We need a six-rotor crop-spraying drone with a 20 litre tank. It's for growers and contractors with steep, wet or small fields where a tractor can't go. We sell through dealers, who demonstrate and repair it, so they must be able to change a blade, motor or arm with ordinary hand tools. Plan on 500 a year.

It carries 20 kg of liquid and should weigh no more than 25 kg empty, battery included. Give it lift of 1.8 times the loaded weight for gusts, and 8 minutes of hover on a full tank. I want at least 3 L/min, spread over a 4 m swath from 2 m above the crop. It must hold its height over the crop, see obstacles ahead and give the pilot a picture. It rides in a pickup, so packed it has to fit a 1.3 m square and stay under 700 mm high, and one person must pack and unpack it without tools. It lands on farm tracks, gets covered in spray and dust, and is hosed down at night. The battery is the pack our dealers already stock: 14 cells, 51 V, 22 Ah, 162 x 230 x 103 mm, 6.5 kg. Swapping it needs no tools either.

We're a typical small aircraft builder: assembly benches, a lathe, a mill and a drilling jig or two. Around us are the usual suppliers for moulding, casting, sheet metal, machining, tube, extrusion, composites, rubber, electronics, heat treatment and coating, plus the drone and sprayer trade's catalogue parts.

The designer's answer:

**What the brief turns into**

Loaded weight should be 25 + 20 = 45 kg, and lift of 1.8 times that is 45 x 9.81 x 1.8 / 6 = 132 N per rotor. The drone comes out at 48.6 kg loaded (see the check), so I design each arm for 48.6 x 9.81 x 1.8 / 6 = 143 N. Hover takes 74 N per rotor at 45 kg, and 79 N at 48.6 kg.

**Decisions**

1. **Rotors of 864 mm on an 1800 mm circle.** Neighbouring axes are then 900 apart, which leaves 36 mm between discs. Hover power goes roughly as 1/diameter: 700 mm rotors would need 23 % more and leave almost no battery reserve at 8 minutes.

2. **Arms fold sideways, 360 mm from the centre.** Fixed arms can't fit a 1.3 m square. Folding down fails too: the outer arm is 609 mm long with its lamp, and the arms lie only 505 mm above the ground. Swinging each arm 117° in its own plane lays it just outside the next hinge. The blades pivot back along the arm first.

3. **The fold locks with a hand-turned union nut.** Full thrust bends the joint with 143 x 0.54 = 77 N m. A 5 mm pin with the play it needs to turn would leave the rotor loose, so it only guides the arm. An M52 x 2 collar draws two flat faces together, and the pin runs free once they meet. The collar leaves its thread after six turns and slides back; rivet heads keep it captive. An O-ring brakes it. The hinge halves are 7075, because little more than 2 mm of radius is left between tube and collar.

4. **Carbon tubes, 40 x 36.** At the outer root bolt the moment is at most 143 x 0.782 = 112 N m. With the bolt holes taken out the section modulus is 1650 mm³, so the stress is 68 MPa before concentration at the holes. Even five times that at a hole's edge, 340 MPa, stays under the 570 MPa or so that woven carbon takes in compression.

5. **One moulded body holds six arms, four legs and the power board.** Separate tube clamps between plates would need many more pieces and leave the electronics open. Thrust pushes each tube's inner end down and its outer part up, so the body has a half shell below at the root and another above at the mouth. Both draw from a two-part mould without slides. In the short side sockets the upper shell takes about 4.3 kN on 25 x 40 mm, or 4.3 MPa. Metal sleeves, clamped between an aluminium deck and belly plate, carry the bolts' preload past the nylon and carbon.

6. **Direct-drive motors.** At 0.095 N m/A, hover at 45 kg needs about 2.9 N m and 31 A, and at 48.6 kg 3.1 N m and 33 A; the motor is rated 3.8 N m at 40 A. Torque follows thrust, so 143 N needs 5.6 N m and about 59 A, for seconds. The speed controllers stop there. Each then draws about 19 x (143 / 74)^1.5 = 51 A from the battery and is limited to 55 A, so the power board is laid out for 6 x 55 = 330 A. Two 6901 bearings carry the shaft, and a circlip passes lift into the lower one. A gearbox would add wear and mass for nothing.

7. **Moulded blades with a brass bush.** Blade pull is about 3.3 kN at full thrust. On the bush that is 3300 / (13 x 6.5) = 39 MPa in the nylon; straight on the 6 mm bolt it would be twice as much.

8. **Tank slung low, battery sunk into its top.** The tank hangs from rails between the legs, centred under the rotors, so trim changes little as it empties. The pack's bay lies 52 mm below the tank's top, which saves that much height. Rotation moulding in HDPE suits a hollow shape of this size at 500 a year. Its scatter is large, so the rail clamps float 2 mm each way in slots and the plates 1.75 mm. All inserts sit in blind sockets; only filler and outlet pierce the wall.

9. **Two bent hoops as legs.** Each is one 20 x 1.5 aluminium tube, two legs and a skid. With 48.6 kg standing (see the check), a leg carries 119 N at 239 mm of side reach: 28 N m, or 76 MPa.

10. **Four nozzles, under the side and tail arms.** The outer pair is 1.8 m apart. Each gives 0.88 L/min at 3.7 bar, 3.5 L/min in all. Rubber holders let the drop rods give way in a crop. Each pump feeds one side.

11. **Wiring runs inside the arms.** Each tube holds a 12 AWG pair and a signal lead, and on spraying arms an 8 mm hose. They cross the fold through a rounded 23.5 mm bore, with slack coiled in the outer tube. Slit grommets go round leads that already have their plugs on. The anti-spark plug is the isolator.

12. **Radars on a nose cross bar.** One looks ahead and one down, clear of the tank. The camera sits in the nose, and the compass stands out on an arm, away from the battery's leads. That arm's own supply pair still passes close by, so compass error has to be tested.

**How each family is made**

- Body, blades, hood and tees: PA6-GF30, injection moulded. The arm seats are bored afterwards to 40.03, because a moulded bore has draft.
- Canopy, lid and camera adapter: ASA, moulded.
- Motor bases, bells, pods and clamps: A380, die-cast, at 3000 of each a year. Bearing and magnet seats are turned, since the air gap is 0.4 mm.
- Hinges, collars, leg sockets and drop rods: turned aluminium.
- Deck, belly plate, bridge, hub plates and nozzle plates: laser-cut 6061. Battery plate and pump bracket: 5052, which bends without cracking.
- Rail clamps: extruded, sawn and slit.
- Bought: carbon tubes, stators, magnet rings, speed controllers, bearings, pumps, nozzles, fittings, radars and avionics.

**Order of assembly**

1. Fit the board and belly plate to the body.
2. Build each arm on the bench, from hinge to motor, lamp and nozzle.
3. Pass the arm's plugs through its seat, push the arm home, then drop in the sleeves.
4. Add deck, arm bolts and leg sockets.
5. Fit out the tank, hang it between the hoops, and bolt the hoops into their sockets.
6. Add the cross bar and radars, then hoses and leads.
7. Fit avionics, canopy, lid, propellers and battery.

**Service**

- Battery: pull the plug, undo two straps, lift the pack over the rear lip and slide it out.
- Blade: take the hub off by its four screws, since the pivot bolts' heads can't be reached above the motor. Then undo the two lock nuts and lift the upper plate.
- Motor: cut the hood's cable tie, open the hood, undo four screws from below, and slide motor and phase plug off together.
- Arm: the deck has to come off first, and all 24 arm and leg bolts hold it. That frees the legs too, so the body must be propped up.

**Check against the brief**

- 20 litres: to be tested, by filling the first tank.
- 25 kg empty: **missed**. The group masses add up to an estimated 28.6 kg, so it flies at 48.6 kg. Arms with their motors are the largest share. Shedding 3.6 kg means new, lighter ones: would the buyer take 28.6 kg, with the 6.5 kg pack lifted out for loading?
- Lift of 1.8 times the weight: to be tested. Arms sized for 45 kg, at 132 N, would lift only 1.7 times the 48.6 kg. These are sized for 143 N, and the speed controllers allow it: 6 x 143 / (48.6 x 9.81) = 1.8. Frame, blades, power board and the stocked pack, which must give 6 x 51 = 306 A, have to be proved at that thrust.
- 8 minutes of hover: to be tested. 5.9 kW at 45 kg becomes 6.6 kW, and 1.12 kWh lasts 10 minutes to empty, but barely 8 with a fifth kept back.
- 3 L/min: met by nozzle rating, 3.5 L/min. It needs only 2.7 bar at the nozzles, and 1.5 L/min from each pump, rated 3.5 L/min and 4.5 bar.
- 4 m swath: to be tested; rotor wash decides it.
- Height holding, obstacles and picture: fitted; to be tested.
- Packed size: met, about 1.12 x 1.15 m and 599 mm high, against 1.3 m square and 700 mm.
- Folding and battery swap without tools: met. Unpacking without tools: **missed**, since a hand can't tighten the collars enough for full thrust; the harder lock, described below, must work without tools too. Straps hold the folded arms. That one person can pack it isn't shown, and has to be tried: each arm folds only once the two arms ahead of it have swung aside, and 22.1 kg remain to be lifted without the pack.
- Dealer repair with hand tools: met, though an arm is slow.
- Spray and hosing: to be tested.
- Farm tracks: **missed**. The outlet tee hangs 28 mm above the ground, where a stone or the edge of a rut can break it. A 3 g landing would bring the legs to about 230 MPa, close to yield. Before release the tee needs a guard or longer legs, for which the packed height leaves 101 mm, and the hoops a thicker wall unless landings prove gentler.

Other trade-offs, which I accept except for the loose collars and unspun blades:

- Nothing senses an unlocked collar, so it belongs on the preflight list. Hand tightening can't keep the faces shut at 77 N m, which 143 N of thrust brings: that takes a pull of about 10 kN, or some 80 N m on the collar. The lock must draw harder, say by a lever, and wear there needs a test. An arm that folds in flight can bring the drone down on someone, so each collar needs a catch against backing off and a switch that blocks arming until it is home: **missed**. Still to be worked out are a catch that a hand can free and that clears the next arm as it folds, and a sealed switch with its lead to the flight controller.
- Rotors this size could give about 200 N, beyond even the 143 N to be proved, so each speed controller limits its motor to 59 A.
- Blade flutter is estimated at 5100 rpm, less when the nylon is soaked and warm, against 3700 at a full thrust of 143 N. No blade has been spun. A thrown blade can kill: soaked, warm ones have to be spun behind a guard, well past full-thrust speed, before the first flight, and made of stiffer carbon-filled nylon if they flutter.
- One flow meter measures the right pump only; the left follows its speed.

**Loose folds, a low outlet and unspun blades**

The model that follows has neither the collars' catch, switch and harder draw, nor a guard or longer legs for the outlet tee, nor lighter arms. Those changes to collars and tee, the landing tests or thicker hoops, the blade spin and the 143 N proof hold up its release; the weight waits for the buyer's answer.

design.py (build123d, millimetres) builds the pieces and their assembly, and ends with product, the parts list, where each made piece names the folder of its shop programs. Its other words: bodies: what moves as one, the first standing still; joins: how the copies of a body hold; joints: a tree, each at 0 in the pose drawn; stops: copies that meet at the end of a range; couples: gears, screws, belts and cables; cables: drawn only; order: each copy with the way it comes from, and how far; show: about six seconds of the product at work; carries: the load of its use; yearly: how many are made in a year; spec: the ratings, loads, sizes and flows of such a product; drives: what moves each axis; tools: tool points with their payload; balances: it walks, flies, swims or balances. Part 1 of 5:

FILE: design.py
"""Six-rotor 20 litre spraying drone with folding arms. The nose points to +y."""

import functools
import math

from build123d import *


UP = (Align.CENTER, Align.CENTER, Align.MIN)
DOWN = (Align.CENTER, Align.CENTER, Align.MAX)
OUTWARD = Rot(0, 90, 0)  # a piece's z along the arm


def turned(x, y, angle):
    """The point (x, y), turned about the origin."""
    c, s = math.cos(math.radians(angle)), math.sin(math.radians(angle))
    return (x * c - y * s, x * s + y * c)


def quartered(*points):
    """Points of the first quadrant and their mirror images, in order round the origin."""
    half = [*points, *((-x, y) for x, y in reversed(points))]
    return half + [(-x, -y) for x, y in half]


# ---- Layout
ARM_Z = 505  # arm axes over the floor
ROTOR_R = 900
FOLD_R = 360
ARMS = range(6)
ARM_STEP = 60
NOZZLE_ARMS = {0: 0, 3: 180, 4: 0, 5: 0}  # arm: the way its nozzle's valve points
ROTOR_ANGLES = (109, 20, 160, 78, 149, 30)  # blades against +x; even arms turn clockwise
CLEAR = {3: 3.4, 4: 4.5, 5: 5.5}  # clearance holes
PITCH = {3: 0.5, 4: 0.7, 5: 0.8, 6: 1}
SHUT_OFF = 4  # the lean of an opening's sides, where the halves of its mould shut on each other

# ---- Arm tubes, 40 x 36 carbon fibre
TUBE_D, TUBE_BORE = 40, 36
TUBE_SEAT, ARM_SEAT = 40.1, 40.03  # bored seats: the tubes are bonded in the hinges; their ground ends are a push fit in the body
TUBE_START, TUBE_END = 76, 954
ARM_BOLTS = (90, 118)
ARM_BOLT_PLACES = [turned(r, 0, ARM_STEP * k) for k in ARMS for r in ARM_BOLTS]
HOSE_IN, HOSE_OUT = 222, 40  # from the centre; from the rotor's axis
HOSE_HOLE, HOSE_SLOT, BUSH_WALL = 11, 30, 1.2  # nylon bushes line the holes for hoses and leads
PLUS_LANE, MINUS_LANE, SIGNAL_LANE = (8, 8), (8, 0), (13.5, 5)  # y, z at the arm's root: all three pass the bolts' sleeves on one side
FOLD_LEAD_LANE, FOLD_SIGNAL_LANE, HOSE_LANE = (3, 2.4), (6.6, 0), (-7, 0)  # y, z at the fold, where the hose lies farthest from the pin
LEAD_D, PHASE_D, SIGNAL_D, MAIN_LEAD_D, SUPPLY_D, BRAID_D = 4.5, 5.5, 2.5, 8, 3.5, 11
BUNG_D, BUNG_T, BUNG_SQUEEZE, SLIT = 41, 6, 2, 0.15  # the tube's end presses a slit foam disc on the seat's floor, which shuts spray out of the body
SEAT_FLOOR = TUBE_START - BUNG_T + BUNG_SQUEEZE
FOLD_STRAP_W, FOLD_STRAP_T = 20, 1.2  # wound on the tube in flight, and round the neighbour's arm when folded

# ---- Body; z = 0 on the arm axes
BODY_SIDE, BODY_CHEEK = 131, 162  # faces of the side arms and of the slanted arms
BODY_CORNERS = quartered((BODY_SIDE, 42), turned(BODY_CHEEK, -44, ARM_STEP), turned(BODY_CHEEK, 27, ARM_STEP))
BODY_NOSE = BODY_CORNERS[2][1]
BODY_UP, BODY_DOWN, BODY_ROUND = 24, 26, 9
BODY_WALL, BODY_RIB, BODY_DRAFT, RIB_DRAFT = 3, 2, 1, 0.6
WELL, RING = 70, 102  # hexagons of the board's well and of the ring rib, centre to flat
SLEEVE_D, TROUGH_D, ARCH_W, LEAD_WAY = 47, 39.4, 61, 35  # thrust presses each tube into a trough at its end and under a vault at the mouth
BOLT_SLEEVE = (7, 4.3, BODY_UP + BODY_DOWN)  # each bolt of arms and legs clamps deck and belly plate on a sleeve, so neither nylon nor carbon bears its 2.5 kN
SLEEVE_FIT, SLEEVE_PLAY, SLEEVE_CORE = (BOLT_SLEEVE[0] + more for more in (0.03, 0.1, -1))  # reamed at the arms; in the tubes and at the legs; as moulded
ARM_BOSS, LEG_BOSS = 12, 11
LEG_TIE = 4  # a square post fills the wedge between a slanted arm's arch and the leg's boss beside it, where the mould would have a feather edge
POCKET_ROOT, CORE_OVER = BODY_WALL / 2, 2  # radius of the corners and floors of well and pockets; their cores reach so far past the rim
DRAIN_AT, DRAIN = (WELL + 0.5, 22), (7, 8, 7)  # notches at the foot of the well's wall, which the belly plate hides from spray: length, width, height
COVER_SCREWS = [turned(RING / math.cos(math.radians(30)), 0, 30 + ARM_STEP * k) for k in ARMS]
LID_SCREWS = COVER_SCREWS[1::3]
CANOPY_SCREWS = [p for p in COVER_SCREWS if p not in LID_SCREWS]
BATTERY_HOLES = [(-25, -15), (25, -15)]  # minus, plus
CLIP_POSTS, CLIP_PILOT, CLIP_CORE = [(-37, -138), (37, -138)], 3.2, (5, BODY_WALL, -12)  # for the clips of the battery's leads
LOOM_Y, LOOM_HOLE, LOOM_SEAT, LOOM_T, LOOM_GRIP = 66, 15, 18, 4, 0.6  # slit rubber discs in two collars seal each lead that enters from below
LOOM_HOLES = [(0, -LOOM_Y), (0, LOOM_Y)]
PUMP_WAY, PUMP_SIGNAL_WAY, METER_WAY = (3, 3.5), (4.5, -2), (0, -5)  # in the rear disc
RADAR_WAY, SENSOR_WAY = (3.5, 1.5), (3, -4)  # in the front disc
NOSE_SCREWS, NOSE_PILOT = (-18, 18), (2.4, 11)
NOSE_LEAD = (8, 8, 10)  # x, z, diameter
STATUS_X, STATUS_STEM, STATUS_DEPTH = -22, 8, 16

# ---- Distribution board
BOARD_D, BOARD_T, BOARD_Z = 112, 2.4, -18
BOARD_SCREWS = [turned(47, 0, 30 + ARM_STEP * k) for k in ARMS]
BOARD_HOLE, BATTERY_PAD_HOLE = 3.2, 6.4
SOCKET_R = 40
XT60, XT30 = (15.6, 8, 16), (10.2, 5.2, 10)  # AMASS sockets: length, width, height
XT60_PITCH, XT60_PIN, XT30_PITCH, XT30_PIN = 7.2, 4.5, 5, 1.8
ARM_PINS = [turned(SOCKET_R, side * XT60_PITCH / 2, ARM_STEP * k) for k in ARMS for side in (-1, 1)]  # minus, plus
SMALL_SOCKETS = [(-14, 6), (0, 19), (14, 6)]  # left pump, power module, right pump
PLUG_DEPTH, PLUG_GRIP, PLUG_BOOT = 6, 7, 9  # the arms' plugs have a boot that turns their leads outward
PLUG_TIGHT = 0.04

# ---- Deck, canopy and lid
DECK_T, DECK_INSET = 1.9, 1.5
DECK_TOP = BODY_UP + DECK_T
BELLY_T, BELLY_OPENING, BELLY_LOOM_HOLE = 1.21, 84, 20  # with the deck it ties the six sockets into one box
BELLY_Z = -BODY_DOWN - BELLY_T
BELLY_BREAK = 0.3  # on the underside, round outline and opening, where hands and leads meet it
WEEP_R, WEEP_D = 90, 6  # what drains from the well leaves here
DECK_OPENING = (WELL - 2, 52, 10)  # a hexagon over the well, cut back at both sides: to its flats, half width, corner
BRIDGE, BRIDGE_SCREWS, CLINCH_HOLE = (130, 84, 10), quartered((58, 20)), 4.2  # carries the flight controller, and comes off for plugs and fuses
BRIDGE_TOP = DECK_TOP + DECK_T
LID_SIDE_SCREWS = [(-BRIDGE_SCREWS[0][0], 0), (BRIDGE_SCREWS[0][0], 0)]  # through the bridge
CLINCH_NUTS = BRIDGE_SCREWS + LID_SIDE_SCREWS
LID_SEATS = [(x, y, z) for places, z in ((LID_SCREWS, DECK_TOP), (LID_SIDE_SCREWS, BRIDGE_TOP)) for x, y in places]
DECK_LEADS, DECK_HOLE, DECK_BUSH_L = [(STATUS_X, -114), (-STATUS_X, 114)], 9, 3.5  # lined with nylon bushes, which are filled with sealant round the leads
LAMP_LEAD_D, CAMERA_WAY, HEADLAMP_WAY = 2, (-1, -1.5), (1.2, 1.8)  # in the front bush
CANOPY_GAP, CANOPY_WALL, CANOPY_DRAFT = 1.6, 2, 1
CANOPY_HEM, CANOPY_TOP, ROOF_R, CANOPY_ROUND = -23, 42, 900, 5
TAIL_WINDOW = (4, 55, 11)  # from x, to x, top
NOSE_WINDOW = (52, 18)  # half width, top
WINDOW_LEAN = 3  # the halves of the mould shut on each other along the windows' sides
HATCH, HATCH_LIP = (70, 131), 2.5  # half axes of the opening, and the lip that keeps spray from running in under the lid
SEAL_T, SEAL_W, SEAL_SQUEEZE = 3, 7, 1
SEAL_OUTSIDE, SEAL_INSIDE = ([r + (CANOPY_WALL + w) / 2 for r in HATCH] for w in (SEAL_W, -SEAL_W))
COAMING_FOOT = DECK_TOP + SEAL_T - SEAL_SQUEEZE
WELL_D, WELL_FLOOR, LID_WASHER_T = 7, 2, 0.5  # sunk screw seats in canopy and lid
COVER_HOLE = 4  # each M3 screw of canopy and lid floats 0.5 each way, for the scatter of two mouldings over 236 mm
LID, LID_TOP, LID_WALL = (82, 142), 59, 2  # half axes at the deck, crown, wall
LID_GASKET = (76, 139)  # half axes of a sponge strip round the lip; the lid's rim sinks into it until its four screw seats stand on deck and bridge
ADAPTER = (98, 32, 20)  # width, height, depth
ADAPTER_WALL, CAMERA_D, HEADLAMP_D, HEADLAMP_X, HEADLAMP_L = 2, 14, 18, 34, 6
CONTROLLER, PAD_T = (46, 72, 15), 3
PAD = (CONTROLLER[0] - 4, CONTROLLER[1] - 4, 4)
POWER_MODULE, RECEIVER, MODULE_Y = (44, 28, 14), (40, 28, 14), 94

# ---- Arm fold; z runs along the arm, from the faces that meet
FOLD_RANGE = 117  # the arm then lies just outside the next hinge
PIN_Y, PIN_D, PIN_L = 18, 5, 24  # pin and knuckle carry the unlocked arm with a hand on its end
PIN_SEAT = PIN_D + 0.03  # a slip fit leaves the fork's ears unstressed; retaining compound holds and seals the pin, and the locked collar covers its ends
PIN_RUN = PIN_D + 0.1  # free in the tongue, so that the locked arm leaves the pin unloaded
KNUCKLE_R, TONGUE_W, SLOT_W, RELIEF_Y, RELIEF_R = 5, 14, 14.2, 9.5, 3.5
BARREL_D, BARREL_L, BARREL_BORE, BARREL_FLOOR, MOUTH_R = 48.5, 15, 23.5, 14, 1  # the bore's mouth is rounded for leads and hose
RELIEF_DEPTH = (BARREL_D / 2 - PIN_Y) * math.tan(math.radians(FOLD_RANGE / 2))  # its edge is the folded stop
HINGE_D, INNER_L, OUTER_L = 44, 67, 87
LOCK_D, LOCK_PITCH, LOCK_FROM, LOCK_TO = 52, 2, -31, -18  # M52 x 2 on the inner half; the collar is a union nut, whose flange draws the outer barrel against it
LOCK_RING, RING_GROOVE_D, RING_GROOVE = (46, 1.5), 46.2, (-13, -11)  # this O-ring brakes the collar, so that it can't shake loose
COLLAR_D, COLLAR_END_D, COLLAR_FROM, COLLAR_TO, COLLAR_END = 58, 55.5, -30, 20, 6
COLLAR_PLAY, FLANGE_PLAY, COLLAR_RELIEF = 0.15, 0.3, 4
COLLAR_THREAD = -BARREL_L - COLLAR_RELIEF
FLUTES, FLUTE_D, FLUTE_DEPTH = 12, 11.113, 1.1
RIVET_D, RIVET_HOLE, RIVET_HEAD, RIVET_ANGLES = 3.2, 3.3, 6.4, (-25, 25, 155, 205)  # from the level, round the arm
INNER_RIVETS, OUTER_RIVETS = (-59, -49), (70, 80)
COLLAR_TRAVEL = OUTER_RIVETS[0] - RIVET_HEAD / 2 - COLLAR_TO  # the outer heads keep the collar captive

# ---- Motor pod; the origin lies where the rotor's axis crosses the tube's
POD_HALF, POD_WALL, POD_TOP, CAST_DRAFT, SHALLOW_DRAFT = 48, 2.5, 26, 2, 3
POD_GAP = 0.15  # of each half: the pinch screws, at 2 N m, draw the halves together, and so squeeze the tube by 0.3 and no more
POD_RELIEF, POD_RELIEF_DROP = 0.4, 0.46  # each half bears on 60 degrees of the tube, and leaves it room to bulge at the split
POD_X, POD_Y, POST_D, POST_BORE, POST_FLOOR = 33, 27, 11.5, 7.6, 18  # the motor's screws, at 2 N m, sit in four hollow posts and clamp nothing but pod and motor
MOTOR_SCREWS = quartered((POD_X, POD_Y))
PINCH_X, PINCH_Y, PINCH_THREAD, GIRTH_D, GIRTH_T = 19, 26, (12, 15), 60, 3  # tapped, drilled; a rib runs right round the sleeve at each pair of screws
PINCH_SCREWS = quartered((PINCH_X, PINCH_Y))
PINCH_TOP, CLAMP_BOTTOM, PEDESTAL = 18, -21, -37
PEG_X, PEG_D = 15, 6  # a loose peg that clocks the pod while the screws clamp it
POD_RIVET_X, POD_RIVET_ANGLES = -40, (-15, 195)  # drilled through clamp and tube once the shaft stands upright; under the split
TRAY_END, TRAY_HALF, TRAY_Z, TRAY_T = -172, 28, 21, 3
TRAY_TOP, TRAY_PARTING = TRAY_Z + TRAY_T, TRAY_Z + 1  # the tray's edge and its hole have draft both ways from the parting
WEB_T, WEB_FACE = 3.4, [(3.2 - POD_HALF, POD_GAP), (2 - POD_HALF, TRAY_PARTING)]  # the wall between sleeve and tray; x, z
ESC_FROM, ESC_TO, ESC_W, ESC_H, ESC_FOOT = -168, -80, 42, 16, 4
ESC_LEADS, ESC_HOLE, LEAD_HOLE = -146, 20, 22  # place, hole in the tray, hole in the tube: the arm's plug passes both
ESC_SCREWS, TRAY_BOSS = [(-126, -16), (-104, 16)], 17  # driven from above, into bosses under the tray
PHASE_PLUG, PHASE_Z = (14, 27, 10.5), 8  # what stands out of the controller, and its height over the tray
PHASE_PITCH, PHASE_DEPTH = 8, 12  # of its three 6 mm contacts, and how far they engage
HOOD_END, HOOD_WALL, HOOD_HIGH, HOOD_LOW, HOOD_RAMP, HOOD_ROUND = -57, 1.8, 25, 20, (-132, -116), 6
HOOD_SCREWS = [(-69, -19), (-69, 19)]
PHASE_NOTCH = (24, 11.5)
TIE_X, TIE_W, TIE_T = -163, 4.8, 1.3
NOZZLE_SCREWS, PEDESTAL_THREAD = [(-PINCH_X, 0), (PINCH_X, 0)], (10.5, 13)  # tapped, drilled
PLATE_L, PLATE_W, PLATE_T = 58, 38, 3.04

# ---- Motor; z = 0 under its base
MOTOR_D, BASE_FLOOR, BASE_RIM = 110, 2.5, 11
BEARING = (12, 24, 6)  # 6901
BEARING_Z, BEARING_SEAT, BEARING_SHOULDER, HUB_TOP = (2.5, 24), 23.99, 21, 30
STATOR_D, STATOR_BORE, STATOR_Z, STACK, SLOTS = 100, 60, 17, 10, 36
MAGNETS, MAGNET_T, AIR_GAP, RING_D, RING_Z, RING_H = 40, 1.3, 0.4, 107.2, 16, 12
MOTOR_BOSS_H = 9
BELL_HEM, BELL_TOP, BELL_SEAT, BELL_WALL, BELL_BORE, SEAT_D = 12, 39, 43, 2.5, 107.3, 38
BELL_SHOULDER = 103.6  # the magnet ring's iron stops on it
BELL_VENTS = (10, 45, 36, 9)  # count, radius, length, width; they run out through the crown's edge
SHAFT_D, SHAFT_PRESS, SHAFT_HEAD, SHAFT_HEAD_H, SHAFT_END = 12, 0.02, 15.95, 2.5, 0.2
WAVE_OD, WAVE_ID, WAVE_T, WAVE_HIGH, SHIM_T = 18, 12.2, 0.2, 0.8, 0.2  # a wave washer, 1.4 high when free, takes up the end play and preloads the bearings
BELL_HUB_D, BELL_HUB_Z = 20, HUB_TOP + WAVE_HIGH + SHIM_T
CIRCLIP_SLOT = 1.1  # DIN 471

# ---- Propeller, 34 x 9 inch
PIVOT_R, PIVOT_D, HUB_T, HUB_R, HUB_END_R = 32, 6, 3.04, 21, 14
HUB_SCREWS = [turned(13.5, 0, 45 + 90 * k) for k in range(4)]
HUB_PILOT, PIVOT_HOLE = 16, 6.1
LOWER_HUB, UPPER_HUB = (HUB_PILOT, CLEAR[4]), (10, 7.6)  # holes in the middle and at the hub screws
ROOT_D, ROOT_T, WASHER_T = 34, 6.5, 1
ROOT_BUSH = (13, PIVOT_HOLE, ROOT_T)  # moulded in; it spreads the blade's pull, 3.3 kN at full thrust, and bears the nut's load
BLADE_Z = BELL_SEAT + HUB_T + WASHER_T + ROOT_T / 2
UPPER_HUB_Z = BLADE_Z + ROOT_T / 2 + WASHER_T
# The sections are thick enough in torsion to keep flutter up at 5100 rpm; full thrust takes 3700
BLADE_ROWS = [  # from the pivot, chord, share of it ahead of the axis, angle, thickness, edge, rise
    (8, 24, 0.5, 0, 6, 4, 0), (16, 24, 0.5, 0, 6, 4, 0), (25, 26, 0.5, 0, 6.2, 4, 0), (55, 40, 0.45, 9, 6.5, 2.5, 1.5), (90, 64, 0.37, 15, 6.5, 1, 3),
    (128, 80, 0.33, 17, 6.5, 0.8, 3), (180, 72, 0.34, 13, 6.4, 0.8, 4), (240, 59, 0.35, 10, 5.7, 0.8, 5),
    (300, 46, 0.35, 8, 4.7, 0.8, 6), (355, 33, 0.33, 6, 3.4, 0.8, 7), (385, 22, 0.27, 5, 2.4, 0.8, 7.5), (400, 10, 0.1, 5, 1.5, 0.8, 8)]
BLADE_SWING = 112  # the neck meets a hub screw

# ---- Lamp at the arm's end; z = 0 on the tube's end
LAMP_WALL, LAMP_SKIRT, LAMP_H, LAMP_RIBS = 2, 5.5, 14, 12
LENS_D, LENS_H = 16, 0.8
LAMP_BOARD_D, LAMP_BOARD_T, LAMP_BOARD_HOLE = 34, 1.6, 2.4
LAMP_SCREWS, LAMP_LEAD_Y = [(-11, 0), (11, 0)], 6

# ---- Drop rod and nozzle, under the tube's axis
HOLDER_TOP = PEDESTAL - PLATE_T
HOLDER_FLANGE, HOLDER_CONE, HOLDER_L, HOLDER_D = 4, 22, 58, 21
HOLDER_GRIP, SPACER_D, SPACER_L = 0.8, 6, 3.5  # spacers carry the screws' load through the rubber
ROD_D, ROD_TOP, ROD_L, ROD_SCREW = 14, -66, 104, 4  # a screw on each side keeps the rod in its holder, so far under its top
ROD_BORE, ROD_DEEP, ROD_CORE, ROD_CORE_L = 5, 40, 9, 15  # the passage, and the drilling for the nozzle's thread
ROD_GROOVE_D, ROD_GROOVE = 12.4, (7, 11)  # from the top; the holder's rubber swells into it
ROD_FLAT, ROD_FLAT_L = 6, 12  # the seat of the hose tail's sealing ring
ROD_THREAD, ROD_TAPPED, ROD_PORT, PORT_THREAD = 10, 12, 34, 5  # M10 x 1 for the nozzle, M5 for the hose tail
NOZZLE_RING, RING_SEAT_D, RING_SEAT_L, NOZZLE_STUD = (8.5, 1.5), 10.9, 2, 10  # an O-ring on the undercut neck of the nozzle's stud seals in the rod's mouth
RING_MOUTH_D, RING_LEAD_IN = 11.6, 20  # the mouth is wider than the free ring, and closes on it at this angle (ISO 3601-2)
NOZZLE_TOP = ROD_TOP - ROD_L
NOZZLE_L, NOZZLE_CAP_H, NOZZLE_VALVE = 78, 29, -29
REDUCER_AT, REDUCER_LEAN, REDUCER_L = (ROTOR_R + 35, 0, -71), 25, 30
TAIL_OUT, TAIL_UP, TAIL_STUD = 8, 13, 4
TAIL_END = (ROD_FLAT + TAIL_OUT, 0, NOZZLE_TOP + ROD_PORT + TAIL_UP)

# ---- Landing gear
LEG_D, LEG_WALL, LEG_BEND = 20, 1.5, 50
LEG_X, LEG_Y, LEG_KNEE, LEG_SPLAY, SKID_Z = 97, 90, 424, 239, 16
SOCKET_D, SOCKET_FLANGE, SOCKET_T, SOCKET_L, SOCKET_FLOOR, SOCKET_BORE = 25, 43, 6, 32, 2, 20.2
SOCKET_HOLES = [turned(17, 0, a) for a in (-30, 90, 210)]
LEG_SCREWS = quartered(*((LEG_X + x, LEG_Y + y) for x, y in SOCKET_HOLES))
LEG_RIBS = [(2, 60, -10, 49), (2, 0, 0, 41), (1, -60, 0, 44)]  # tie each socket's bosses to each other and to the walls: hole, angle, from, to
LEG_TOP, LEG_BOLT = ARM_Z + BELLY_Z - SOCKET_FLOOR, 14
SKID_D, SKID_L, SKID_Y, SKID_GRIP = 2 * SKID_Z, 100, 195, 0.6
RAIL_D, RAIL_WALL, RAIL_SHORT = 18, 1.5, 17
RAIL_Z, BAR_Z = 233, 146


def splay(z):
    """How far the leg has moved outward at height z, alike in x and y."""
    return LEG_SPLAY * (LEG_KNEE - z) / (LEG_KNEE - SKID_Z)


HOOP_HALF = [(LEG_X, LEG_Y, LEG_TOP), (LEG_X, LEG_Y, LEG_KNEE), (LEG_X + LEG_SPLAY, LEG_Y + LEG_SPLAY, SKID_Z)]
HOOP_POINTS = HOOP_HALF + [(x, -y, z) for x, y, z in reversed(HOOP_HALF)]
RAIL_X, RAIL_Y = LEG_X + splay(RAIL_Z), LEG_Y + splay(RAIL_Z)
BAR_X, BAR_Y = LEG_X + splay(BAR_Z), LEG_Y + splay(BAR_Z)
RAIL_L, BAR_L = 2 * round(RAIL_Y - RAIL_SHORT), 2 * round(BAR_X - RAIL_SHORT)
TEE_ANGLE = Vector(LEG_SPLAY, LEG_SPLAY, SKID_Z - LEG_KNEE).get_angle(Vector(-1, 0, 0))
TEE_WALL, TEE_GAP, TEE_FLANGE, TEE_HALF, TEE_REACH = 3, 0.5, 4.5, 30, 46
TEE_BOLTS = [(0, -17.5), turned(33, -16.5, TEE_ANGLE), turned(36, 16.5, TEE_ANGLE)]
TEE_BOSS, TEE_PILOT = 12, 3.3  # for thread-forming screws
TEE_PEG_AT, TEE_PEG_HOLE = 34, 6  # pegs keep the rail from turning under the tank's weight
RAIL_CLAMP = (RAIL_D, 4, 32, 32, 15)  # bore, wall, reach to the tab's screw, length, reach to the pinch screw
MAST_CLAMP = (TUBE_D, 3.5, 34, 38, 27)
TAB_T, TAB_END, TAB_FLOAT = 8, 9, 2  # the tab is solid, and its screw floats so far each way in a slot
LUG_H, LUG_END, CLAMP_SLIT = 15, 4.5, 2  # opposite the tab, a screw of its own pinches the tube, at 1.5 N m
WIDE_WASHER = (15, 5.3, 1)  # ISO 7093
MAST_X, MAST_H, GPS_D, GPS_H = 186, 48, 58, 11
FRONT_RADAR, FRONT_RADAR_X, FRONT_RADAR_UP = (68, 70, 24), 162, 4
DOWN_RADAR, DOWN_RADAR_X, DOWN_RADAR_BACK, DOWN_RADAR_SCREWS = (72, 70, 24), -168, 10, (-20, 20)
FRONT_RADAR_SCREWS = [(0, FRONT_RADAR_UP - RAIL_CLAMP[2])]
DOWN_RADAR_BOSSES = [(x, RAIL_CLAMP[2] - DOWN_RADAR_BACK) for x in DOWN_RADAR_SCREWS]
RADAR_BOSS, RADAR_SEAM, RADAR_GLAND = 10, 8, (9, 20)  # the seam lies so far behind the face; the gland's diameter and height
RADAR_LEAD = RADAR_BOSS + 3 + RADAR_GLAND[0] / 2

# ---- Tank, in the product's frame
TANK_WALL, TANK_ROUND, TANK_BLEND = 3, 7, 3
TANK_BELT, TANK_FLOOR, TANK_TOP = 246, 148, 371
TANK_ROWS = [(TANK_FLOOR, 98, 160, 25), (TANK_BELT, 170, 210, 42), (TANK_TOP, 117, 185, 26)]  # z, half width, half length, corner
SUMP_ROWS = [(90, 38, 38, 12), (TANK_FLOOR + 8, 72, 72, 24)]
NUT_HEAD_D, NUT_HEAD_T = 14, 1  # the inserts under tabs and plates have a head, so their screws, at 3 N m, clamp metal on metal
FLOAT_HOLE, THICK_WASHER = 8.5, (15, 5.3, 2)  # bridged by DIN 7349 washers: each screw of the plates floats 1.75 each way, for the moulding's scatter
EAR_Y, EAR_ROWS = 85, [(RAIL_Z + TAB_T / 2 + NUT_HEAD_T, 191, 30), (262, 191, 30), (305, 135, 30)]  # z, reach, half length
BAY_Z, BAY_HALF, BAY_FRONT = 319, 91, 125
STEP_Z, STEP_Y, STEP_HALF, GROOVE_HALF = 232, -178, 66, 11
FRONT_GROOVE_Z, FRONT_GROOVE_DEPTH = 227, 12
CHANNEL_HALF, CHANNEL_Z, CHANNEL_FRONT = 15, 305, 95  # drains and stiffens the bay's floor
FILLER_Y, SPOUT_D, SPOUT_TOP, CHIN_Z = 220, 128, 384, 335
FILLER_D, FILLER_HOLE, FILLER_L = 108, 94, 24  # thread, bore, length
OUTLET_D, OUTLET_HOLE, OUTLET_L = 48, 34, 24
NECK_PITCH, NECK_LEAD, SPIGOT_WALL = 3, 1, 3  # the necks are spin-welded into the tank
THREAD_DEPTH, CAP_GROOVE, CAP_LAND, CAP_RELIEF = 0.541 * NECK_PITCH, 5, 0.3, 0.2  # the caps' threads run out in a groove, which also keeps the gasket
RUN_OUT = CAP_LAND + CAP_GROOVE
FILLER_TOP, OUTLET_Z = SPOUT_TOP + FILLER_L, SUMP_ROWS[0][0] - OUTLET_L
NUT_D, NUT_L, NUT_THREAD, NUT_ROUND = 8, 11, 9.5, 2  # M5 inserts, melted into blind sockets; the wall closes over each, so that none is wetted
EAR_NUTS = quartered((RAIL_X - RAIL_CLAMP[2], EAR_Y))
BAY_ROWS = (-125, -25, 75)
BAY_NUTS = [(x, y) for x in (-55, 55) for y in BAY_ROWS]
PUMP_NUTS = [(x, y) for x in (-40, 40) for y in (-122, -94)]
FRONT_NUTS = [(37, 162), (37, 200), (85, 348)]  # for accessories; x, z
LEVEL_Y, LEVEL_LUG, LEVEL_LUG_T, LEVEL_H = 110, 20, 3, 9  # the level switch senses through the floor
LEVEL_NUTS = [(-LEVEL_LUG, LEVEL_Y), (LEVEL_LUG, LEVEL_Y)]
CAP_WALL, CAP_H, GASKET_T, VENT_D = 3, 25, 5, 6
FILLER_SQUEEZE, OUTLET_SQUEEZE = 1.5, 1  # the filler's gasket is of foam, which a hand presses home
FILLER_GASKET, OUTLET_GASKET = (FILLER_D - 1, FILLER_HOLE), (OUTLET_D - 1, OUTLET_HOLE)  # wider than the threads' crests
STRAINER_WALL, STRAINER_H, STRAINER_SEAT = 1.5, 70, 98  # its rim is sunk in the neck, so that the gasket seals on the neck itself
STRAINER_MOUTH, STRAINER_FOOT, STRAINER_BAND, STRAINER_RIBS = 81, 66, 8, 6  # an open frame round a cup of mesh
STRAINER_VENTS = (8, 44.6, 3, 26)  # slots in the rim, between cup and neck, let the tank's air out while it fills: count, radius, width, angle
MESH_T, FILLER_MESH, OUTLET_MESH = 0.3, 0.5, 0.3  # thickness, and openings
SCREEN_D, SCREEN_H, SCREEN_SEAT = 30, 40, (38, 1)  # the suction screen stands in the outlet, its flange between neck and gasket
PORT_D, PORT_PITCH, PORT_L = 13.16, 1.337, 7  # G1/4
PORT_BOSS = PORT_L + 1

# ---- Pumps
BRACKET_T, BRACKET_HALF, BRACKET_FROM, BRACKET_TO, BRACKET_BEND = 4.76, 124, -134, -78, 6
BRACKET_Z = TANK_FLOOR - NUT_HEAD_T - BRACKET_T
APRON_HALF, APRON_H, APRON_WINDOW = 56, 44, (31, 29, 36, 14)  # window: x, depth, width, height
PUMP_X, PUMP_Y, PUMP_AXIS, PUMP_D, PUMP_FOOT = 87, -106, -31, 50, 3.5
PUMP_SCREWS = quartered((29, 18))
PUMP_HEAD_Y, PUMP_HEAD_L, PUMP_PORT_Z = -42, 36, -54
PUMP_PORT = (PUMP_Y + PUMP_HEAD_Y - PUMP_HEAD_L / 2, BRACKET_Z + PUMP_PORT_Z)  # y, z
ELBOW_H, ELBOW_REACH, FITTING_L = 15.5, 25, 28
INLET_X = PUMP_X - PUMP_D / 2 - ELBOW_H
BRANCH_AT, BRANCH_L = (188, -142, 192), 34

# ---- Battery
BATTERY, BATTERY_Y = (162, 230, 103), -25
TRAY_PLATE_T, TRAY_PLAY, GUIDE_H, LIP_H = 1.9, 1, 25, 12  # the plate is bent up to two side guides, a front stop and a low rear lip
TRAY_FLOOR = (BATTERY[0] + 2 * (TRAY_PLAY - TRAY_PLATE_T), BATTERY[1] + 2 * (TRAY_PLAY - TRAY_PLATE_T))  # between the bends
TRAY_FLANGES = [(0, 210, GUIDE_H), (90, 120, GUIDE_H), (180, 210, GUIDE_H), (270, 120, LIP_H)]  # side, length, height
TRAY_WINDOW, TRAY_WINDOW_Y = (120, 28), (-60, 10)
BATTERY_PAD, BATTERY_PAD_T, BATTERY_PAD_HOLE_D = (148, 28, 4), 6, 18  # non-slip, and higher than the screws' heads
BATTERY_PLATE_Z = BAY_Z + NUT_HEAD_T
BATTERY_PAD_Z = BATTERY_PLATE_Z + TRAY_PLATE_T
BATTERY_Z = BATTERY_PAD_Z + BATTERY_PAD_T
STRAP_W, STRAP_T, STRAP_Y, BAND_T, BAND_Z = 25, 1.5, (-95, 45), 1, 373
STRAP_SLOT = (STRAP_W + 3, 76, 5.4)  # the straps stay threaded through the guides, under the pack; width, from x, up to z
MAIN_PLUG_AT, MAIN_PLUG, MAIN_PITCH = (-34, -224, 329), (26, 38, 22), 18


# ======== Sketches and tools that several pieces share


def half_section(*points):
    """The outline (radius, z) of a round piece."""
    with BuildSketch(Plane.XZ) as section:
        Polygon(*points, align=None)
    return section.sketch


def boss(d, root, tip, draft=1.0):
    """A round boss or core pin on the z axis: d across at its tip, and wider toward its root."""
    grow = abs(tip - root) * math.tan(math.radians(draft))
    with BuildPart() as pin:
        revolve(half_section((0, root), (d / 2 + grow, root), (d / 2, tip), (0, tip)), Axis.Z)
    return pin.part


def rib(length, thick, root, tip, draft=1.0):
    """A rib along x, of the given thickness at its tip."""
    with BuildPart() as web:
        with BuildSketch(Plane.XY.offset(root)):
            grow = 2 * abs(tip - root) * math.tan(math.radians(draft))
            Rectangle(length + grow, thick + grow)
        with BuildSketch(Plane.XY.offset(tip)):
            Rectangle(length, thick)
        loft()
    return web.part


def rod_x(d, start, end, y=0, z=0):
    with BuildPart() as rod:
        with BuildSketch(Plane.YZ.offset(start)), Locations((y, z)):
            Circle(d / 2)
        extrude(amount=end - start)
    return rod.part


def rod_y(d, start, end, x=0, z=0):
    with BuildPart() as rod:
        with BuildSketch(Plane.XZ.offset(-end)), Locations((x, z)):
            Circle(d / 2)
        extrude(amount=end - start)
    return rod.part


def rod_z(d, start, end):
    with BuildPart() as rod:
        with BuildSketch(Plane.XY.offset(start)):
            Circle(d / 2)
        extrude(amount=end - start)
    return rod.part


def drilled(d, floor, mouth):
    """A hole down the z axis, with the point of a 118 degree drill under its floor."""
    with BuildPart() as bore:
        revolve(half_section((0, mouth), (d / 2, mouth), (d / 2, floor), (0, floor - d / 2 / math.tan(math.radians(59)))), Axis.Z)
    return bore.part


def plain_tube(d, bore, length):
    with BuildPart() as tube:
        Cylinder(d / 2, length, align=UP)
        Cylinder(bore / 2, length, align=UP, mode=Mode.SUBTRACT)
    return tube.part


# ======== Body, deck, canopy and lid


def body_plan(grow=0.0, z=0.0):
    with BuildSketch(Plane.XY.offset(z)) as plan:
        Polygon(*BODY_CORNERS, align=None)
        fillet(plan.vertices(), BODY_ROUND)
        if grow:
            offset(amount=grow)
    return plan.sketch


def hexagon(flat, z=0.0):
    """A hexagon with a flat toward each arm."""
    with BuildSketch(Plane.XY.offset(z)) as six:
        RegularPolygon(flat, 6, major_radius=False, rotation=30)
    return six.sketch


def arm_face(k):
    return BODY_CHEEK if k % 3 else BODY_SIDE


def bays(k):
    """The socket of arm k on each side of the ring rib: from, to, and the side of the web that its half shell lies on."""
    return [(WELL + BODY_WALL - 0.5, RING - BODY_RIB / 2, -1), (RING + BODY_RIB / 2, arm_face(k) - BODY_WALL, 1)]


def trough(start, end, way):
    """The inside of a half shell along x, below the web (way -1) or above it, drawn on through the web and its fillets; its ends have draft."""
    r = TROUGH_D / 2
    with BuildPart() as half:
        with BuildSketch(Plane.YZ.offset(start - 1)):
            Circle(r)
            Polygon((r, 0), (r + 0.05, -way * r), (-r - 0.05, -way * r), (-r, 0), align=None)
        extrude(amount=end - start + 2)
        with Locations(((start + end) / 2, 0)):
            add(rib(end - start - 1.6, TROUGH_D + 2, -way * (BODY_WALL + POCKET_ROOT), way * (r + 1), RIB_DRAFT), mode=Mode.INTERSECT)
    return half.part


@functools.cache
def arch(way):
    """A wall across an arm's socket, with the boss of its bolt; it is thickest in the half shell."""
    root = way * (TROUGH_D + SLEEVE_D) / 4
    near, far = (BODY_UP, -BODY_DOWN)[::way]
    with BuildPart() as wall:
        add(rib(ARCH_W, BODY_RIB, root, far, RIB_DRAFT), rotation=(0, 0, 90))
        add(rod_x(2 * abs(root), -ARCH_W, ARCH_W), mode=Mode.INTERSECT)
        for tip in (near, far):
            add(rib(ARCH_W, BODY_RIB, 0, tip, RIB_DRAFT), rotation=(0, 0, 90))
            add(boss(ARM_BOSS, root, tip, RIB_DRAFT))
    return wall.part


def root_section(height):
    """The fillets on both sides of a rib that stands on a face at this height."""
    half, top = BODY_RIB / 2 + POCKET_ROOT, height + POCKET_ROOT
    with BuildSketch(Plane.XZ) as section:
        Rectangle(2 * half, top, align=(Align.CENTER, Align.MIN))
        with Locations((-half, top), (half, top)):
            Circle(POCKET_ROOT, mode=Mode.SUBTRACT)
    return section.sketch


@functools.cache
def arch_root(way):
    """The fillets of an arch, along both faces of the web and over the half shell, as far as the rim."""
    with BuildPart() as root:
        extrude(root_section(BODY_WALL / 2), ARCH_W / 2, both=True)
        mirror(about=Plane.XY)
        revolve(Rot(-90 * way, 0, 0) * root_section(SLEEVE_D / 2), Axis.X, 180)
        split(bisect_by=Plane.XY.offset(BODY_UP), keep=Keep.BOTTOM)
    return root.part


def drains():
    length, width, height = DRAIN
    return [Rot(0, 0, ARM_STEP * k) * Pos(DRAIN_AT) * rib(length, width, -BODY_DOWN, height - BODY_DOWN, SHUT_OFF) for k in ARMS]


def leg_ribs():
    with BuildSketch() as ribs:
        for hole, angle, start, end in LEG_RIBS:
            x, y = SOCKET_HOLES[hole]
            with Locations(Pos(LEG_X + x, LEG_Y + y) * Rot(0, 0, angle) * Pos((start + end) / 2, 0)):
                Rectangle(end - start, BODY_RIB)
        mirror(about=Plane.YZ)
        mirror(about=Plane.XZ)
    return ribs.sketch


def pocket_plan():
    """The pockets between the walls and ribs"""
    with BuildSketch() as plan:
        add(body_plan(-BODY_WALL))
        add(hexagon(RING + BODY_RIB / 2), mode=Mode.SUBTRACT)
        add(hexagon(RING - BODY_RIB / 2))
        add(hexagon(WELL + BODY_WALL - 0.5), mode=Mode.SUBTRACT)
        with PolarLocations(RING + 20, 6, start_angle=30):
            Rectangle(RING, BODY_RIB, mode=Mode.SUBTRACT)
        add(leg_ribs(), mode=Mode.SUBTRACT)
    return plan.sketch


def pocket(plan, depth, shells=()):
    """The core of a pocket, from the rim at z = 0 up to its floor, less the half shell that crosses it; it has draft, and its corners and floor are rounded."""
    with BuildPart() as core:
        extrude(Pos(0, 0, -CORE_OVER) * plan, CORE_OVER + depth, taper=RIB_DRAFT)
        if shells:
            add(shells, mode=Mode.SUBTRACT)
        mouth = core.faces().sort_by(Axis.Z)[0].edges()
        fillet([edge for edge in core.edges() if edge not in mouth], POCKET_ROOT)
    return core.part


@functools.cache
def body_moulding():
    """The body before its arm sockets are bored and its side holes drilled: a web on the arms' plane, ribbed above and below."""
    floor, top = BODY_WALL - BODY_DOWN, Pos(0, 0, BODY_UP) * Rot(180, 0, 0)
    arches = [(Rot(0, 0, ARM_STEP * k) * Pos(r, 0), way) for k in ARMS for r, (_, _, way) in zip(ARM_BOLTS, bays(k))]
    with BuildPart() as body:
        extrude(body_plan(), BODY_UP, taper=BODY_DRAFT)
        extrude(body_plan(), BODY_DOWN, dir=(0, 0, -1), taper=BODY_DRAFT)
        for rim, height, side in ((top, BODY_UP, 1), (Pos(0, 0, -BODY_DOWN), BODY_DOWN, -1)):
            shells = [Rot(0, 0, ARM_STEP * k) * rod_x(SLEEVE_D, start - 1, end + 1, z=height) for k in ARMS for start, end, way in bays(k) if way == side]
            add([rim * pocket(plan, height - BODY_WALL / 2, shells) for plan in pocket_plan().faces()], mode=Mode.SUBTRACT)
        add([place * arch_root(way) for place, way in arches])
        add([Rot(0, 0, ARM_STEP * k) * trough(*bay) for k in ARMS for bay in bays(k)], mode=Mode.SUBTRACT)
        add([place * arch(way) for place, way in arches])
        with Locations(*ARM_BOLT_PLACES):
            add([boss(SLEEVE_CORE, root, 0, RIB_DRAFT) for root in (BODY_UP, -BODY_DOWN)], mode=Mode.SUBTRACT)
        add(top * pocket(hexagon(WELL), BODY_UP - floor), mode=Mode.SUBTRACT)
        add(drains(), mode=Mode.SUBTRACT)
        with Locations(*(Rot(0, 0, ARM_STEP * k) * Pos(ARM_BOLTS[1] - LEG_TIE / 2, (-1) ** (k % 3) * (ARCH_W - LEG_TIE) / 2) for k in ARMS if k % 3)):
            add([rib(LEG_TIE, LEG_TIE, 0, tip, RIB_DRAFT) for tip in (BODY_UP, -BODY_DOWN)])
        with Locations(*LEG_SCREWS):
            add([boss(LEG_BOSS, 0, tip, RIB_DRAFT) for tip in (BODY_UP, -BODY_DOWN)])
            add([boss(SLEEVE_PLAY, root, 0, RIB_DRAFT) for root in (BODY_UP, -BODY_DOWN)], mode=Mode.SUBTRACT)
        with Locations(*COVER_SCREWS):
            add(boss(8.5, 0, BODY_UP, RIB_DRAFT))
            add(boss(3.2, BODY_UP, 0, RIB_DRAFT), mode=Mode.SUBTRACT)
            add(rod_z(4, BODY_UP - 4, BODY_UP), mode=Mode.SUBTRACT)  # M3 heat-set insert
        with Locations(*BOARD_SCREWS):
            add(boss(6.5, floor - 1, BOARD_Z))
            add(rod_z(2.4, -BODY_DOWN, BOARD_Z), mode=Mode.SUBTRACT)
        with Locations(*CLIP_POSTS):
            add(boss(9, 0, -BODY_DOWN, RIB_DRAFT))
            add([boss(CLIP_PILOT, -BODY_DOWN, CLIP_CORE[2], RIB_DRAFT), boss(*CLIP_CORE)], mode=Mode.SUBTRACT)
        with Locations(*LOOM_HOLES):
            add(boss(LOOM_SEAT + 2 * BODY_RIB, floor - 1, floor + LOOM_T))
            add(boss(LOOM_SEAT, floor + LOOM_T, floor, RIB_DRAFT), mode=Mode.SUBTRACT)
        for places, hole in ((BATTERY_HOLES, POWER_HOLE), (LOOM_HOLES, LOOM_HOLE)):
            with Locations(*places):
                add(rod_z(hole, -BODY_DOWN, floor), mode=Mode.SUBTRACT)
        add([rod_y(6.5, BODY_NOSE - 14, BODY_NOSE - 1, x) for x in NOSE_SCREWS])
    return body.part


def make_body():
    x, z, d = NOSE_LEAD
    with BuildPart() as body:
        add(body_moulding())
        add([Rot(0, 0, ARM_STEP * k) * rod_x(d, start, BODY_CHEEK + 1) for k in ARMS for d, start in ((ARM_SEAT, SEAT_FLOOR), (LEAD_WAY, WELL - 2))], mode=Mode.SUBTRACT)
        with Locations(*ARM_BOLT_PLACES):
            Hole(SLEEVE_FIT / 2)
        add([*(rod_y(NOSE_PILOT[0], BODY_NOSE - NOSE_PILOT[1], BODY_NOSE + 1, at) for at in NOSE_SCREWS), rod_y(d, BODY_NOSE - 6, BODY_NOSE + 1, x, z),
             Pos(STATUS_X, -BODY_NOSE) * Rot(90, 0, 0) * drilled(STATUS_STEM, -STATUS_DEPTH, 1)], mode=Mode.SUBTRACT)
    return body.part


def deck_sketch():
    flat, half, corner = DECK_OPENING
    with BuildSketch() as opening:
        add(hexagon(flat))
        Rectangle(2 * half, 4 * flat, mode=Mode.INTERSECT)
        fillet(opening.vertices(), corner)
    with BuildSketch() as deck:
        add(body_plan(-DECK_INSET))
        with Locations(*LEG_SCREWS, *ARM_BOLT_PLACES):
            Circle(CLEAR[4] / 2, mode=Mode.SUBTRACT)
        with Locations(*COVER_SCREWS):
            Circle(COVER_HOLE / 2, mode=Mode.SUBTRACT)
        with Locations(*DECK_LEADS):
            Circle(DECK_HOLE / 2, mode=Mode.SUBTRACT)
        with Locations(*CLINCH_NUTS):
            Circle(CLINCH_HOLE / 2, mode=Mode.SUBTRACT)
        add(opening.sketch, mode=Mode.SUBTRACT)
    return deck.sketch


def make_deck():
    with BuildPart() as deck:
        extrude(deck_sketch(), DECK_T)
    return deck.part


def belly_sketch():
    with BuildSketch() as belly:
        add(body_plan(-DECK_INSET))
        Circle(BELLY_OPENING / 2, mode=Mode.SUBTRACT)
        with Locations(*LEG_SCREWS, *ARM_BOLT_PLACES, *CLIP_POSTS):
            Circle(CLEAR[4] / 2, mode=Mode.SUBTRACT)
        with Locations(*LOOM_HOLES):
            Circle(BELLY_LOOM_HOLE / 2, mode=Mode.SUBTRACT)
        with PolarLocations(WEEP_R, len(ARMS), start_angle=ARM_STEP / 2):
            Circle(WEEP_D / 2, mode=Mode.SUBTRACT)
    return belly.sketch


def make_belly_plate():
    with BuildPart() as belly:
        extrude(belly_sketch(), BELLY_T)
        underside = belly.faces().sort_by(Axis.Z)[0]
        chamfer([*underside.outer_wire().edges(), *underside.inner_wires().sort_by(SortBy.LENGTH)[-1].edges()], BELLY_BREAK)
    return belly.part


def bridge_sketch():
    with BuildSketch() as bridge:
        RectangleRounded(*BRIDGE)
        with Locations(*CLINCH_NUTS):
            Circle(CLEAR[3] / 2, mode=Mode.SUBTRACT)
    return bridge.sketch


def make_controller_bridge():
    with BuildPart() as bridge:
        extrude(bridge_sketch(), DECK_T)
    return bridge.part


def roof(drop=0.0):
    """All that lies under the canopy's arched roof."""
    with BuildPart() as arch:
        with BuildSketch(Plane.YZ):
            with Locations((0, CANOPY_TOP - ROOF_R)):
                Circle(ROOF_R - drop)
            Rectangle(4 * BODY_CHEEK, 4 * CANOPY_TOP, mode=Mode.INTERSECT)
        extrude(amount=2 * BODY_SIDE, both=True)
    return arch.part


def canopy_form(inset=0.0):
    with BuildPart() as form:
        extrude(body_plan(CANOPY_GAP + CANOPY_WALL - inset, CANOPY_HEM), CANOPY_TOP - CANOPY_HEM + 5, taper=CANOPY_DRAFT)
        add(roof(inset), mode=Mode.INTERSECT)
        fillet(form.faces().sort_by(Axis.Z)[-1].edges(), CANOPY_ROUND - inset)
    return form.part


def oval(grow, bottom, top, draft=1.5):
    """The hatch's outline, grown and drawn up with draft."""
    with BuildPart() as plug:
        for z in (bottom, top):
            with BuildSketch(Plane.XY.offset(z)):
                Ellipse(*(r + grow + (z - DECK_TOP) * math.tan(math.radians(draft)) for r in HATCH))
        loft()
    return plug.part


def canopy_notches(reach=20):
    """Openings in the skirt for the arms, the tail's face and the camera adapter."""
    hem, r = CANOPY_HEM - 1, TUBE_D / 2 + 1.5
    with BuildPart() as notches:
        for k in ARMS:
            with BuildSketch(Plane.YZ.rotated((0, 0, ARM_STEP * k)).offset(arm_face(k) - 4)):
                Circle(r)
                x, z = turned(r, 0, SHUT_OFF)
                Polygon((x, z), (-x, z), (-x - 1.8, hem), (x + 1.8, hem), align=None)
            extrude(amount=reach)
        inner, outer, top = TAIL_WINDOW
        half, high = NOSE_WINDOW
        for way, spans in ((1, ((inner, outer, top), (-outer, -inner, top))), (-1, ((-half, half, high),))):
            with BuildSketch(Plane.XZ.offset(way * (BODY_NOSE - 4))) as windows:
                for left, right, z in spans:
                    lean = (z - hem) * math.tan(math.radians(WINDOW_LEAN))
                    Polygon((left, hem), (right, hem), (right - lean, z), (left + lean, z), align=None)
                fillet(windows.vertices().group_by(Axis.Y)[-1], 4)
            extrude(amount=way * reach)
    return notches.part

def make_canopy():
    with BuildPart() as hanging:  # the coaming that presses the seal, and the screw seats
        add(oval(CANOPY_WALL, COAMING_FOOT, CANOPY_TOP + 5))
        with Locations(*CANOPY_SCREWS):
            add(boss(WELL_D + 2 * CANOPY_WALL, CANOPY_TOP + 5, DECK_TOP))
        add(roof(CANOPY_WALL / 2), mode=Mode.INTERSECT)
    with BuildPart() as lip:
        add(oval(CANOPY_WALL + 0.8, DECK_TOP, CANOPY_TOP + 5, -1.5))
        add(roof(-HATCH_LIP), mode=Mode.INTERSECT)
        add(roof(CANOPY_WALL / 4), mode=Mode.SUBTRACT)
    with BuildPart() as canopy:
        add(canopy_form())
        add(canopy_form(CANOPY_WALL), mode=Mode.SUBTRACT)
        add(hanging.part)
        ceiling = max(canopy.faces(), key=lambda face: len(face.inner_wires()))
        fillet([edge for root in ceiling.inner_wires() for edge in root.edges()], CANOPY_WALL / 2)
        add(lip.part)
        add(oval(0, DECK_TOP, CANOPY_TOP + 6), mode=Mode.SUBTRACT)
        with Locations(*CANOPY_SCREWS):
            add(boss(WELL_D, CANOPY_TOP + 5, DECK_TOP + WELL_FLOOR), mode=Mode.SUBTRACT)
            Hole(COVER_HOLE / 2)
        add(canopy_notches(), mode=Mode.SUBTRACT)
    return canopy.part


def lid_form(inset=0.0):
    """A low dome, turned round and then drawn out to an oval."""
    r, top = LID[0] - inset, LID_TOP - inset
    with BuildPart() as form:
        with BuildSketch(Plane.XZ):
            with BuildLine():
                Bezier((r, DECK_TOP - 1), (r - 2, top - 4), (r - 14, top), (0, top))
                Polyline((0, top), (0, DECK_TOP - 1), (r, DECK_TOP - 1))
            make_face()
        revolve(axis=Axis.Z)
        scale(by=(1, (LID[1] - 1.15 * inset) / r, 1), about=(0, 0, 0))
    return form.part


def lid_wells():
    return [Pos(x, y) * boss(WELL_D, LID_TOP, z + WELL_FLOOR) for x, y, z in LID_SEATS]


def make_lid():
    with BuildPart() as seats:
        add([Pos(x, y) * boss(WELL_D + 2 * LID_WALL, LID_TOP, z) for x, y, z in LID_SEATS])
        add(lid_form(LID_WALL / 2), mode=Mode.INTERSECT)
    with BuildPart() as lid:
        add(lid_form())
        add(lid_form(LID_WALL), mode=Mode.SUBTRACT)
        add(roof(SEAL_SQUEEZE - SEAL_T), mode=Mode.SUBTRACT)
        add(seats.part)
        add(lid_wells(), mode=Mode.SUBTRACT)
        with Locations(*LID_SEATS):
            Hole(COVER_HOLE / 2)
    return lid.part


def make_canopy_seal():
    with BuildPart() as seal:
        with BuildSketch():
            Ellipse(*SEAL_OUTSIDE)
            Ellipse(*SEAL_INSIDE, mode=Mode.SUBTRACT)
        extrude(amount=SEAL_T)
    return seal.part


def make_controller_pad():
    with BuildPart() as pad:
        with BuildSketch():
            RectangleRounded(*PAD)
        extrude(amount=PAD_T)
    return pad.part


def adapter_form(inset=0.0):
    width, height, depth = ADAPTER
    with BuildPart() as form:
        with BuildSketch():
            SlotOverall(width - 2 * inset, height - 2 * inset)
        extrude(amount=depth - inset, taper=2)
        fillet(form.edges().group_by(Axis.Z)[-1], 3 - inset)
    return form.part


def make_camera_adapter():
    depth = ADAPTER[2]
    with BuildPart() as adapter:
        add(adapter_form())
        add(adapter_form(ADAPTER_WALL), mode=Mode.SUBTRACT)
        with Locations(*((x, 0) for x in NOSE_SCREWS)):
            add(boss(WELL_D + 2 * ADAPTER_WALL, depth - 1, 0))
            add(boss(WELL_D, depth, WELL_FLOOR), mode=Mode.SUBTRACT)
            Hole(CLEAR[3] / 2)
        Hole(CAMERA_D / 2)
        with GridLocations(2 * HEADLAMP_X, 0, 2, 1):
            Hole(HEADLAMP_D / 2)
    return adapter.part


def make_distribution_board():
    with BuildPart() as board:
        Cylinder(BOARD_D / 2, BOARD_T, align=UP)
        with Locations(*BOARD_SCREWS):
            Hole(BOARD_HOLE / 2)
        with Locations(*BATTERY_HOLES):
            Hole(BATTERY_PAD_HOLE / 2)
        with Locations(*ARM_PINS):
            Hole(XT60_PIN / 2)
        with Locations(*SMALL_SOCKETS), GridLocations(XT30_PITCH, 0, 2, 1):
            Hole(XT30_PIN / 2)
    return board.part


# ======== Slit grommets, which are laid round leads that have their plugs on


def both_sides(place, d):
    return [((side * place[0], place[1]), d) for side in (-1, 1)]


def outward_slits(holes, d):
    """From each hole straight out to the rim."""
    return [(place, turned(d / 2, 0, math.degrees(math.atan2(place[1], place[0])))) for place, _ in holes]


LOOM_D = LOOM_SEAT + LOOM_GRIP
ARM_WAYS = [(PLUS_LANE, LEAD_D), (MINUS_LANE, LEAD_D), (SIGNAL_LANE, SIGNAL_D)]
REAR_WAYS = [*both_sides(PUMP_WAY, SUPPLY_D), *both_sides(PUMP_SIGNAL_WAY, SIGNAL_D), (METER_WAY, SIGNAL_D)]
FRONT_WAYS = [*both_sides(RADAR_WAY, SUPPLY_D), *both_sides(SENSOR_WAY, SIGNAL_D)]
ARM_GROMMET = (BUNG_D, BUNG_T, ARM_WAYS, outward_slits(ARM_WAYS, BUNG_D))  # diameter, thickness, holes, slits
REAR_GROMMET, FRONT_GROMMET = ((LOOM_D, LOOM_T, ways, outward_slits(ways, LOOM_D)) for ways in (REAR_WAYS, FRONT_WAYS))


def grommet_sketch(d, holes):
    with BuildSketch() as disc:
        Circle(d / 2)
        for place, bore in holes:
            with Locations(place):
                Circle(bore / 2, mode=Mode.SUBTRACT)
    return disc.sketch


def slit_grommet(d, thickness, holes, slits):
    with BuildPart() as grommet:
        with BuildSketch():
            add(grommet_sketch(d, holes))
            for start, end in slits:
                SlotArc(Edge.make_line(start, end), SLIT, mode=Mode.SUBTRACT)
        extrude(amount=thickness)
    return grommet.part


def make_lead_grommet():
    return slit_grommet(*ARM_GROMMET)


def make_rear_loom_grommet():
    return slit_grommet(*REAR_GROMMET)


def make_front_loom_grommet():
    return slit_grommet(*FRONT_GROMMET)


# ======== Arm fold


def knuckle(width):
    """The round nose about the pin, on the +y side."""
    with BuildPart() as nose:
        add(rod_x(2 * KNUCKLE_R, -width / 2, width / 2, PIN_Y))
        Cylinder(BARREL_D / 2, 2 * KNUCKLE_R, mode=Mode.INTERSECT)
    return nose.part


INNER_HINGE_OUTSIDE = [(BARREL_D / 2, 0), (BARREL_D / 2, 0.5 - BARREL_L), (LOCK_D / 2, LOCK_TO), (LOCK_D / 2, LOCK_FROM), (HINGE_D / 2, LOCK_FROM - (LOCK_D - HINGE_D) / 2),
                       (HINGE_D / 2, 0.5 - INNER_L), (HINGE_D / 2 - 0.5, -INNER_L)]
OUTER_HINGE_OUTSIDE = [(BARREL_D / 2, 0), (BARREL_D / 2, BARREL_L - 0.3), (BARREL_D / 2 - 0.3, BARREL_L), (HINGE_D / 2, BARREL_L), (HINGE_D / 2, OUTER_L - 0.5), (HINGE_D / 2 - 0.5, OUTER_L)]


def rivet_holes(rows, offset=0):
    """Radial holes round the z axis, with y level."""
    return [Pos(0, 0, offset + z) * Rot(0, 0, a) * rod_y(RIVET_HOLE, 0, LOCK_D) for z in rows for a in RIVET_ANGLES]


def hinge_bore(length):
    """From the mouth inward; the tube stops on the shoulder."""
    return [(TUBE_SEAT / 2 + 0.5, length), (TUBE_SEAT / 2, length - 0.5), (TUBE_SEAT / 2, BARREL_FLOOR), (BARREL_BORE / 2 + 1, BARREL_FLOOR),
            (BARREL_BORE / 2, BARREL_FLOOR - 1), (BARREL_BORE / 2, 0)]


def hinge_sleeve(outside, bore):
    with BuildPart() as sleeve:
        revolve(half_section(*outside, *bore), Axis.Z)
        fillet(sleeve.edges().filter_by(GeomType.CIRCLE).filter_by_position(Axis.Z, 0, 0).sort_by(SortBy.RADIUS)[0], MOUTH_R)
    return sleeve.part


def make_inner_hinge():
    with BuildPart() as hinge:
        add(hinge_sleeve(INNER_HINGE_OUTSIDE, [(r, -z) for r, z in hinge_bore(INNER_L)]))
        revolve(half_section(*((RING_GROOVE_D / 2, z) for z in RING_GROOVE), *((LOCK_D / 2, z) for z in reversed(RING_GROOVE))), Axis.Z, mode=Mode.SUBTRACT)
        add(knuckle(BARREL_D))
        with Locations((0, PIN_Y, -RELIEF_DEPTH)):
            Box(SLOT_W, BARREL_BORE, BARREL_BORE, align=UP, mode=Mode.SUBTRACT)
        add(rod_x(PIN_SEAT, -LOCK_D, LOCK_D, PIN_Y), mode=Mode.SUBTRACT)
        add(rivet_holes(INNER_RIVETS), mode=Mode.SUBTRACT)
    return hinge.part


def make_outer_hinge():
    with BuildPart() as hinge:
        add(hinge_sleeve(OUTER_HINGE_OUTSIDE, hinge_bore(OUTER_L)))
        add(knuckle(TONGUE_W))
        with BuildSketch():  # room for the ears
            with GridLocations(TONGUE_W + BARREL_BORE, 0, 2, 1), Locations((0, RELIEF_Y + BARREL_BORE / 2)):
                RectangleRounded(BARREL_BORE, BARREL_BORE, RELIEF_R)
        extrude(amount=RELIEF_DEPTH, mode=Mode.SUBTRACT)
        add(rod_x(PIN_RUN, -LOCK_D, LOCK_D, PIN_Y), mode=Mode.SUBTRACT)
        add(rivet_holes(OUTER_RIVETS), mode=Mode.SUBTRACT)
    return hinge.part


COLLAR_OUTSIDE = [(COLLAR_END_D / 2 - 0.5, COLLAR_FROM), (COLLAR_END_D / 2, COLLAR_FROM + 0.5), (COLLAR_END_D / 2, COLLAR_FROM + COLLAR_END),
                  (COLLAR_D / 2, COLLAR_FROM + COLLAR_END + 2), (COLLAR_D / 2, COLLAR_TO - COLLAR_END - 2), (COLLAR_END_D / 2, COLLAR_TO - COLLAR_END),
                  (COLLAR_END_D / 2, COLLAR_TO - 2), (COLLAR_END_D / 2 - 2, COLLAR_TO)]
COLLAR_BORE, FLANGE_BORE, COLLAR_RELIEF_R = (BARREL_D + COLLAR_PLAY) / 2, (HINGE_D + FLANGE_PLAY) / 2, LOCK_D / 2 + 0.2
COLLAR_THROAT = [(COLLAR_BORE + 0.55, -BARREL_L), (COLLAR_BORE, 1.2 - BARREL_L), (COLLAR_BORE, BARREL_L), (FLANGE_BORE + 0.3, BARREL_L), (FLANGE_BORE, BARREL_L + 0.3),
                 (FLANGE_BORE, COLLAR_TO)]  # the lead-in for the O-ring, the bore and the flange
COLLAR_INSIDE = [(LOCK_D / 2, COLLAR_FROM), (LOCK_D / 2, COLLAR_THREAD), (COLLAR_RELIEF_R, COLLAR_THREAD), (COLLAR_RELIEF_R, -BARREL_L), *COLLAR_THROAT]


def make_lock_collar():
    with BuildPart() as collar:
        revolve(half_section(*COLLAR_OUTSIDE, *reversed(COLLAR_INSIDE)), Axis.Z)
        with PolarLocations((COLLAR_D + FLUTE_D) / 2 - FLUTE_DEPTH, FLUTES):
            Hole(FLUTE_D / 2)
    return collar.part


# ======== Motor pod


POD_RIVETS = [Rot(a, 0, 0) * Pos(POD_RIVET_X, TUBE_D / 2 + POD_WALL) * Rot(-90, 0, 0) for a in POD_RIVET_ANGLES]  # z points out of the sleeve
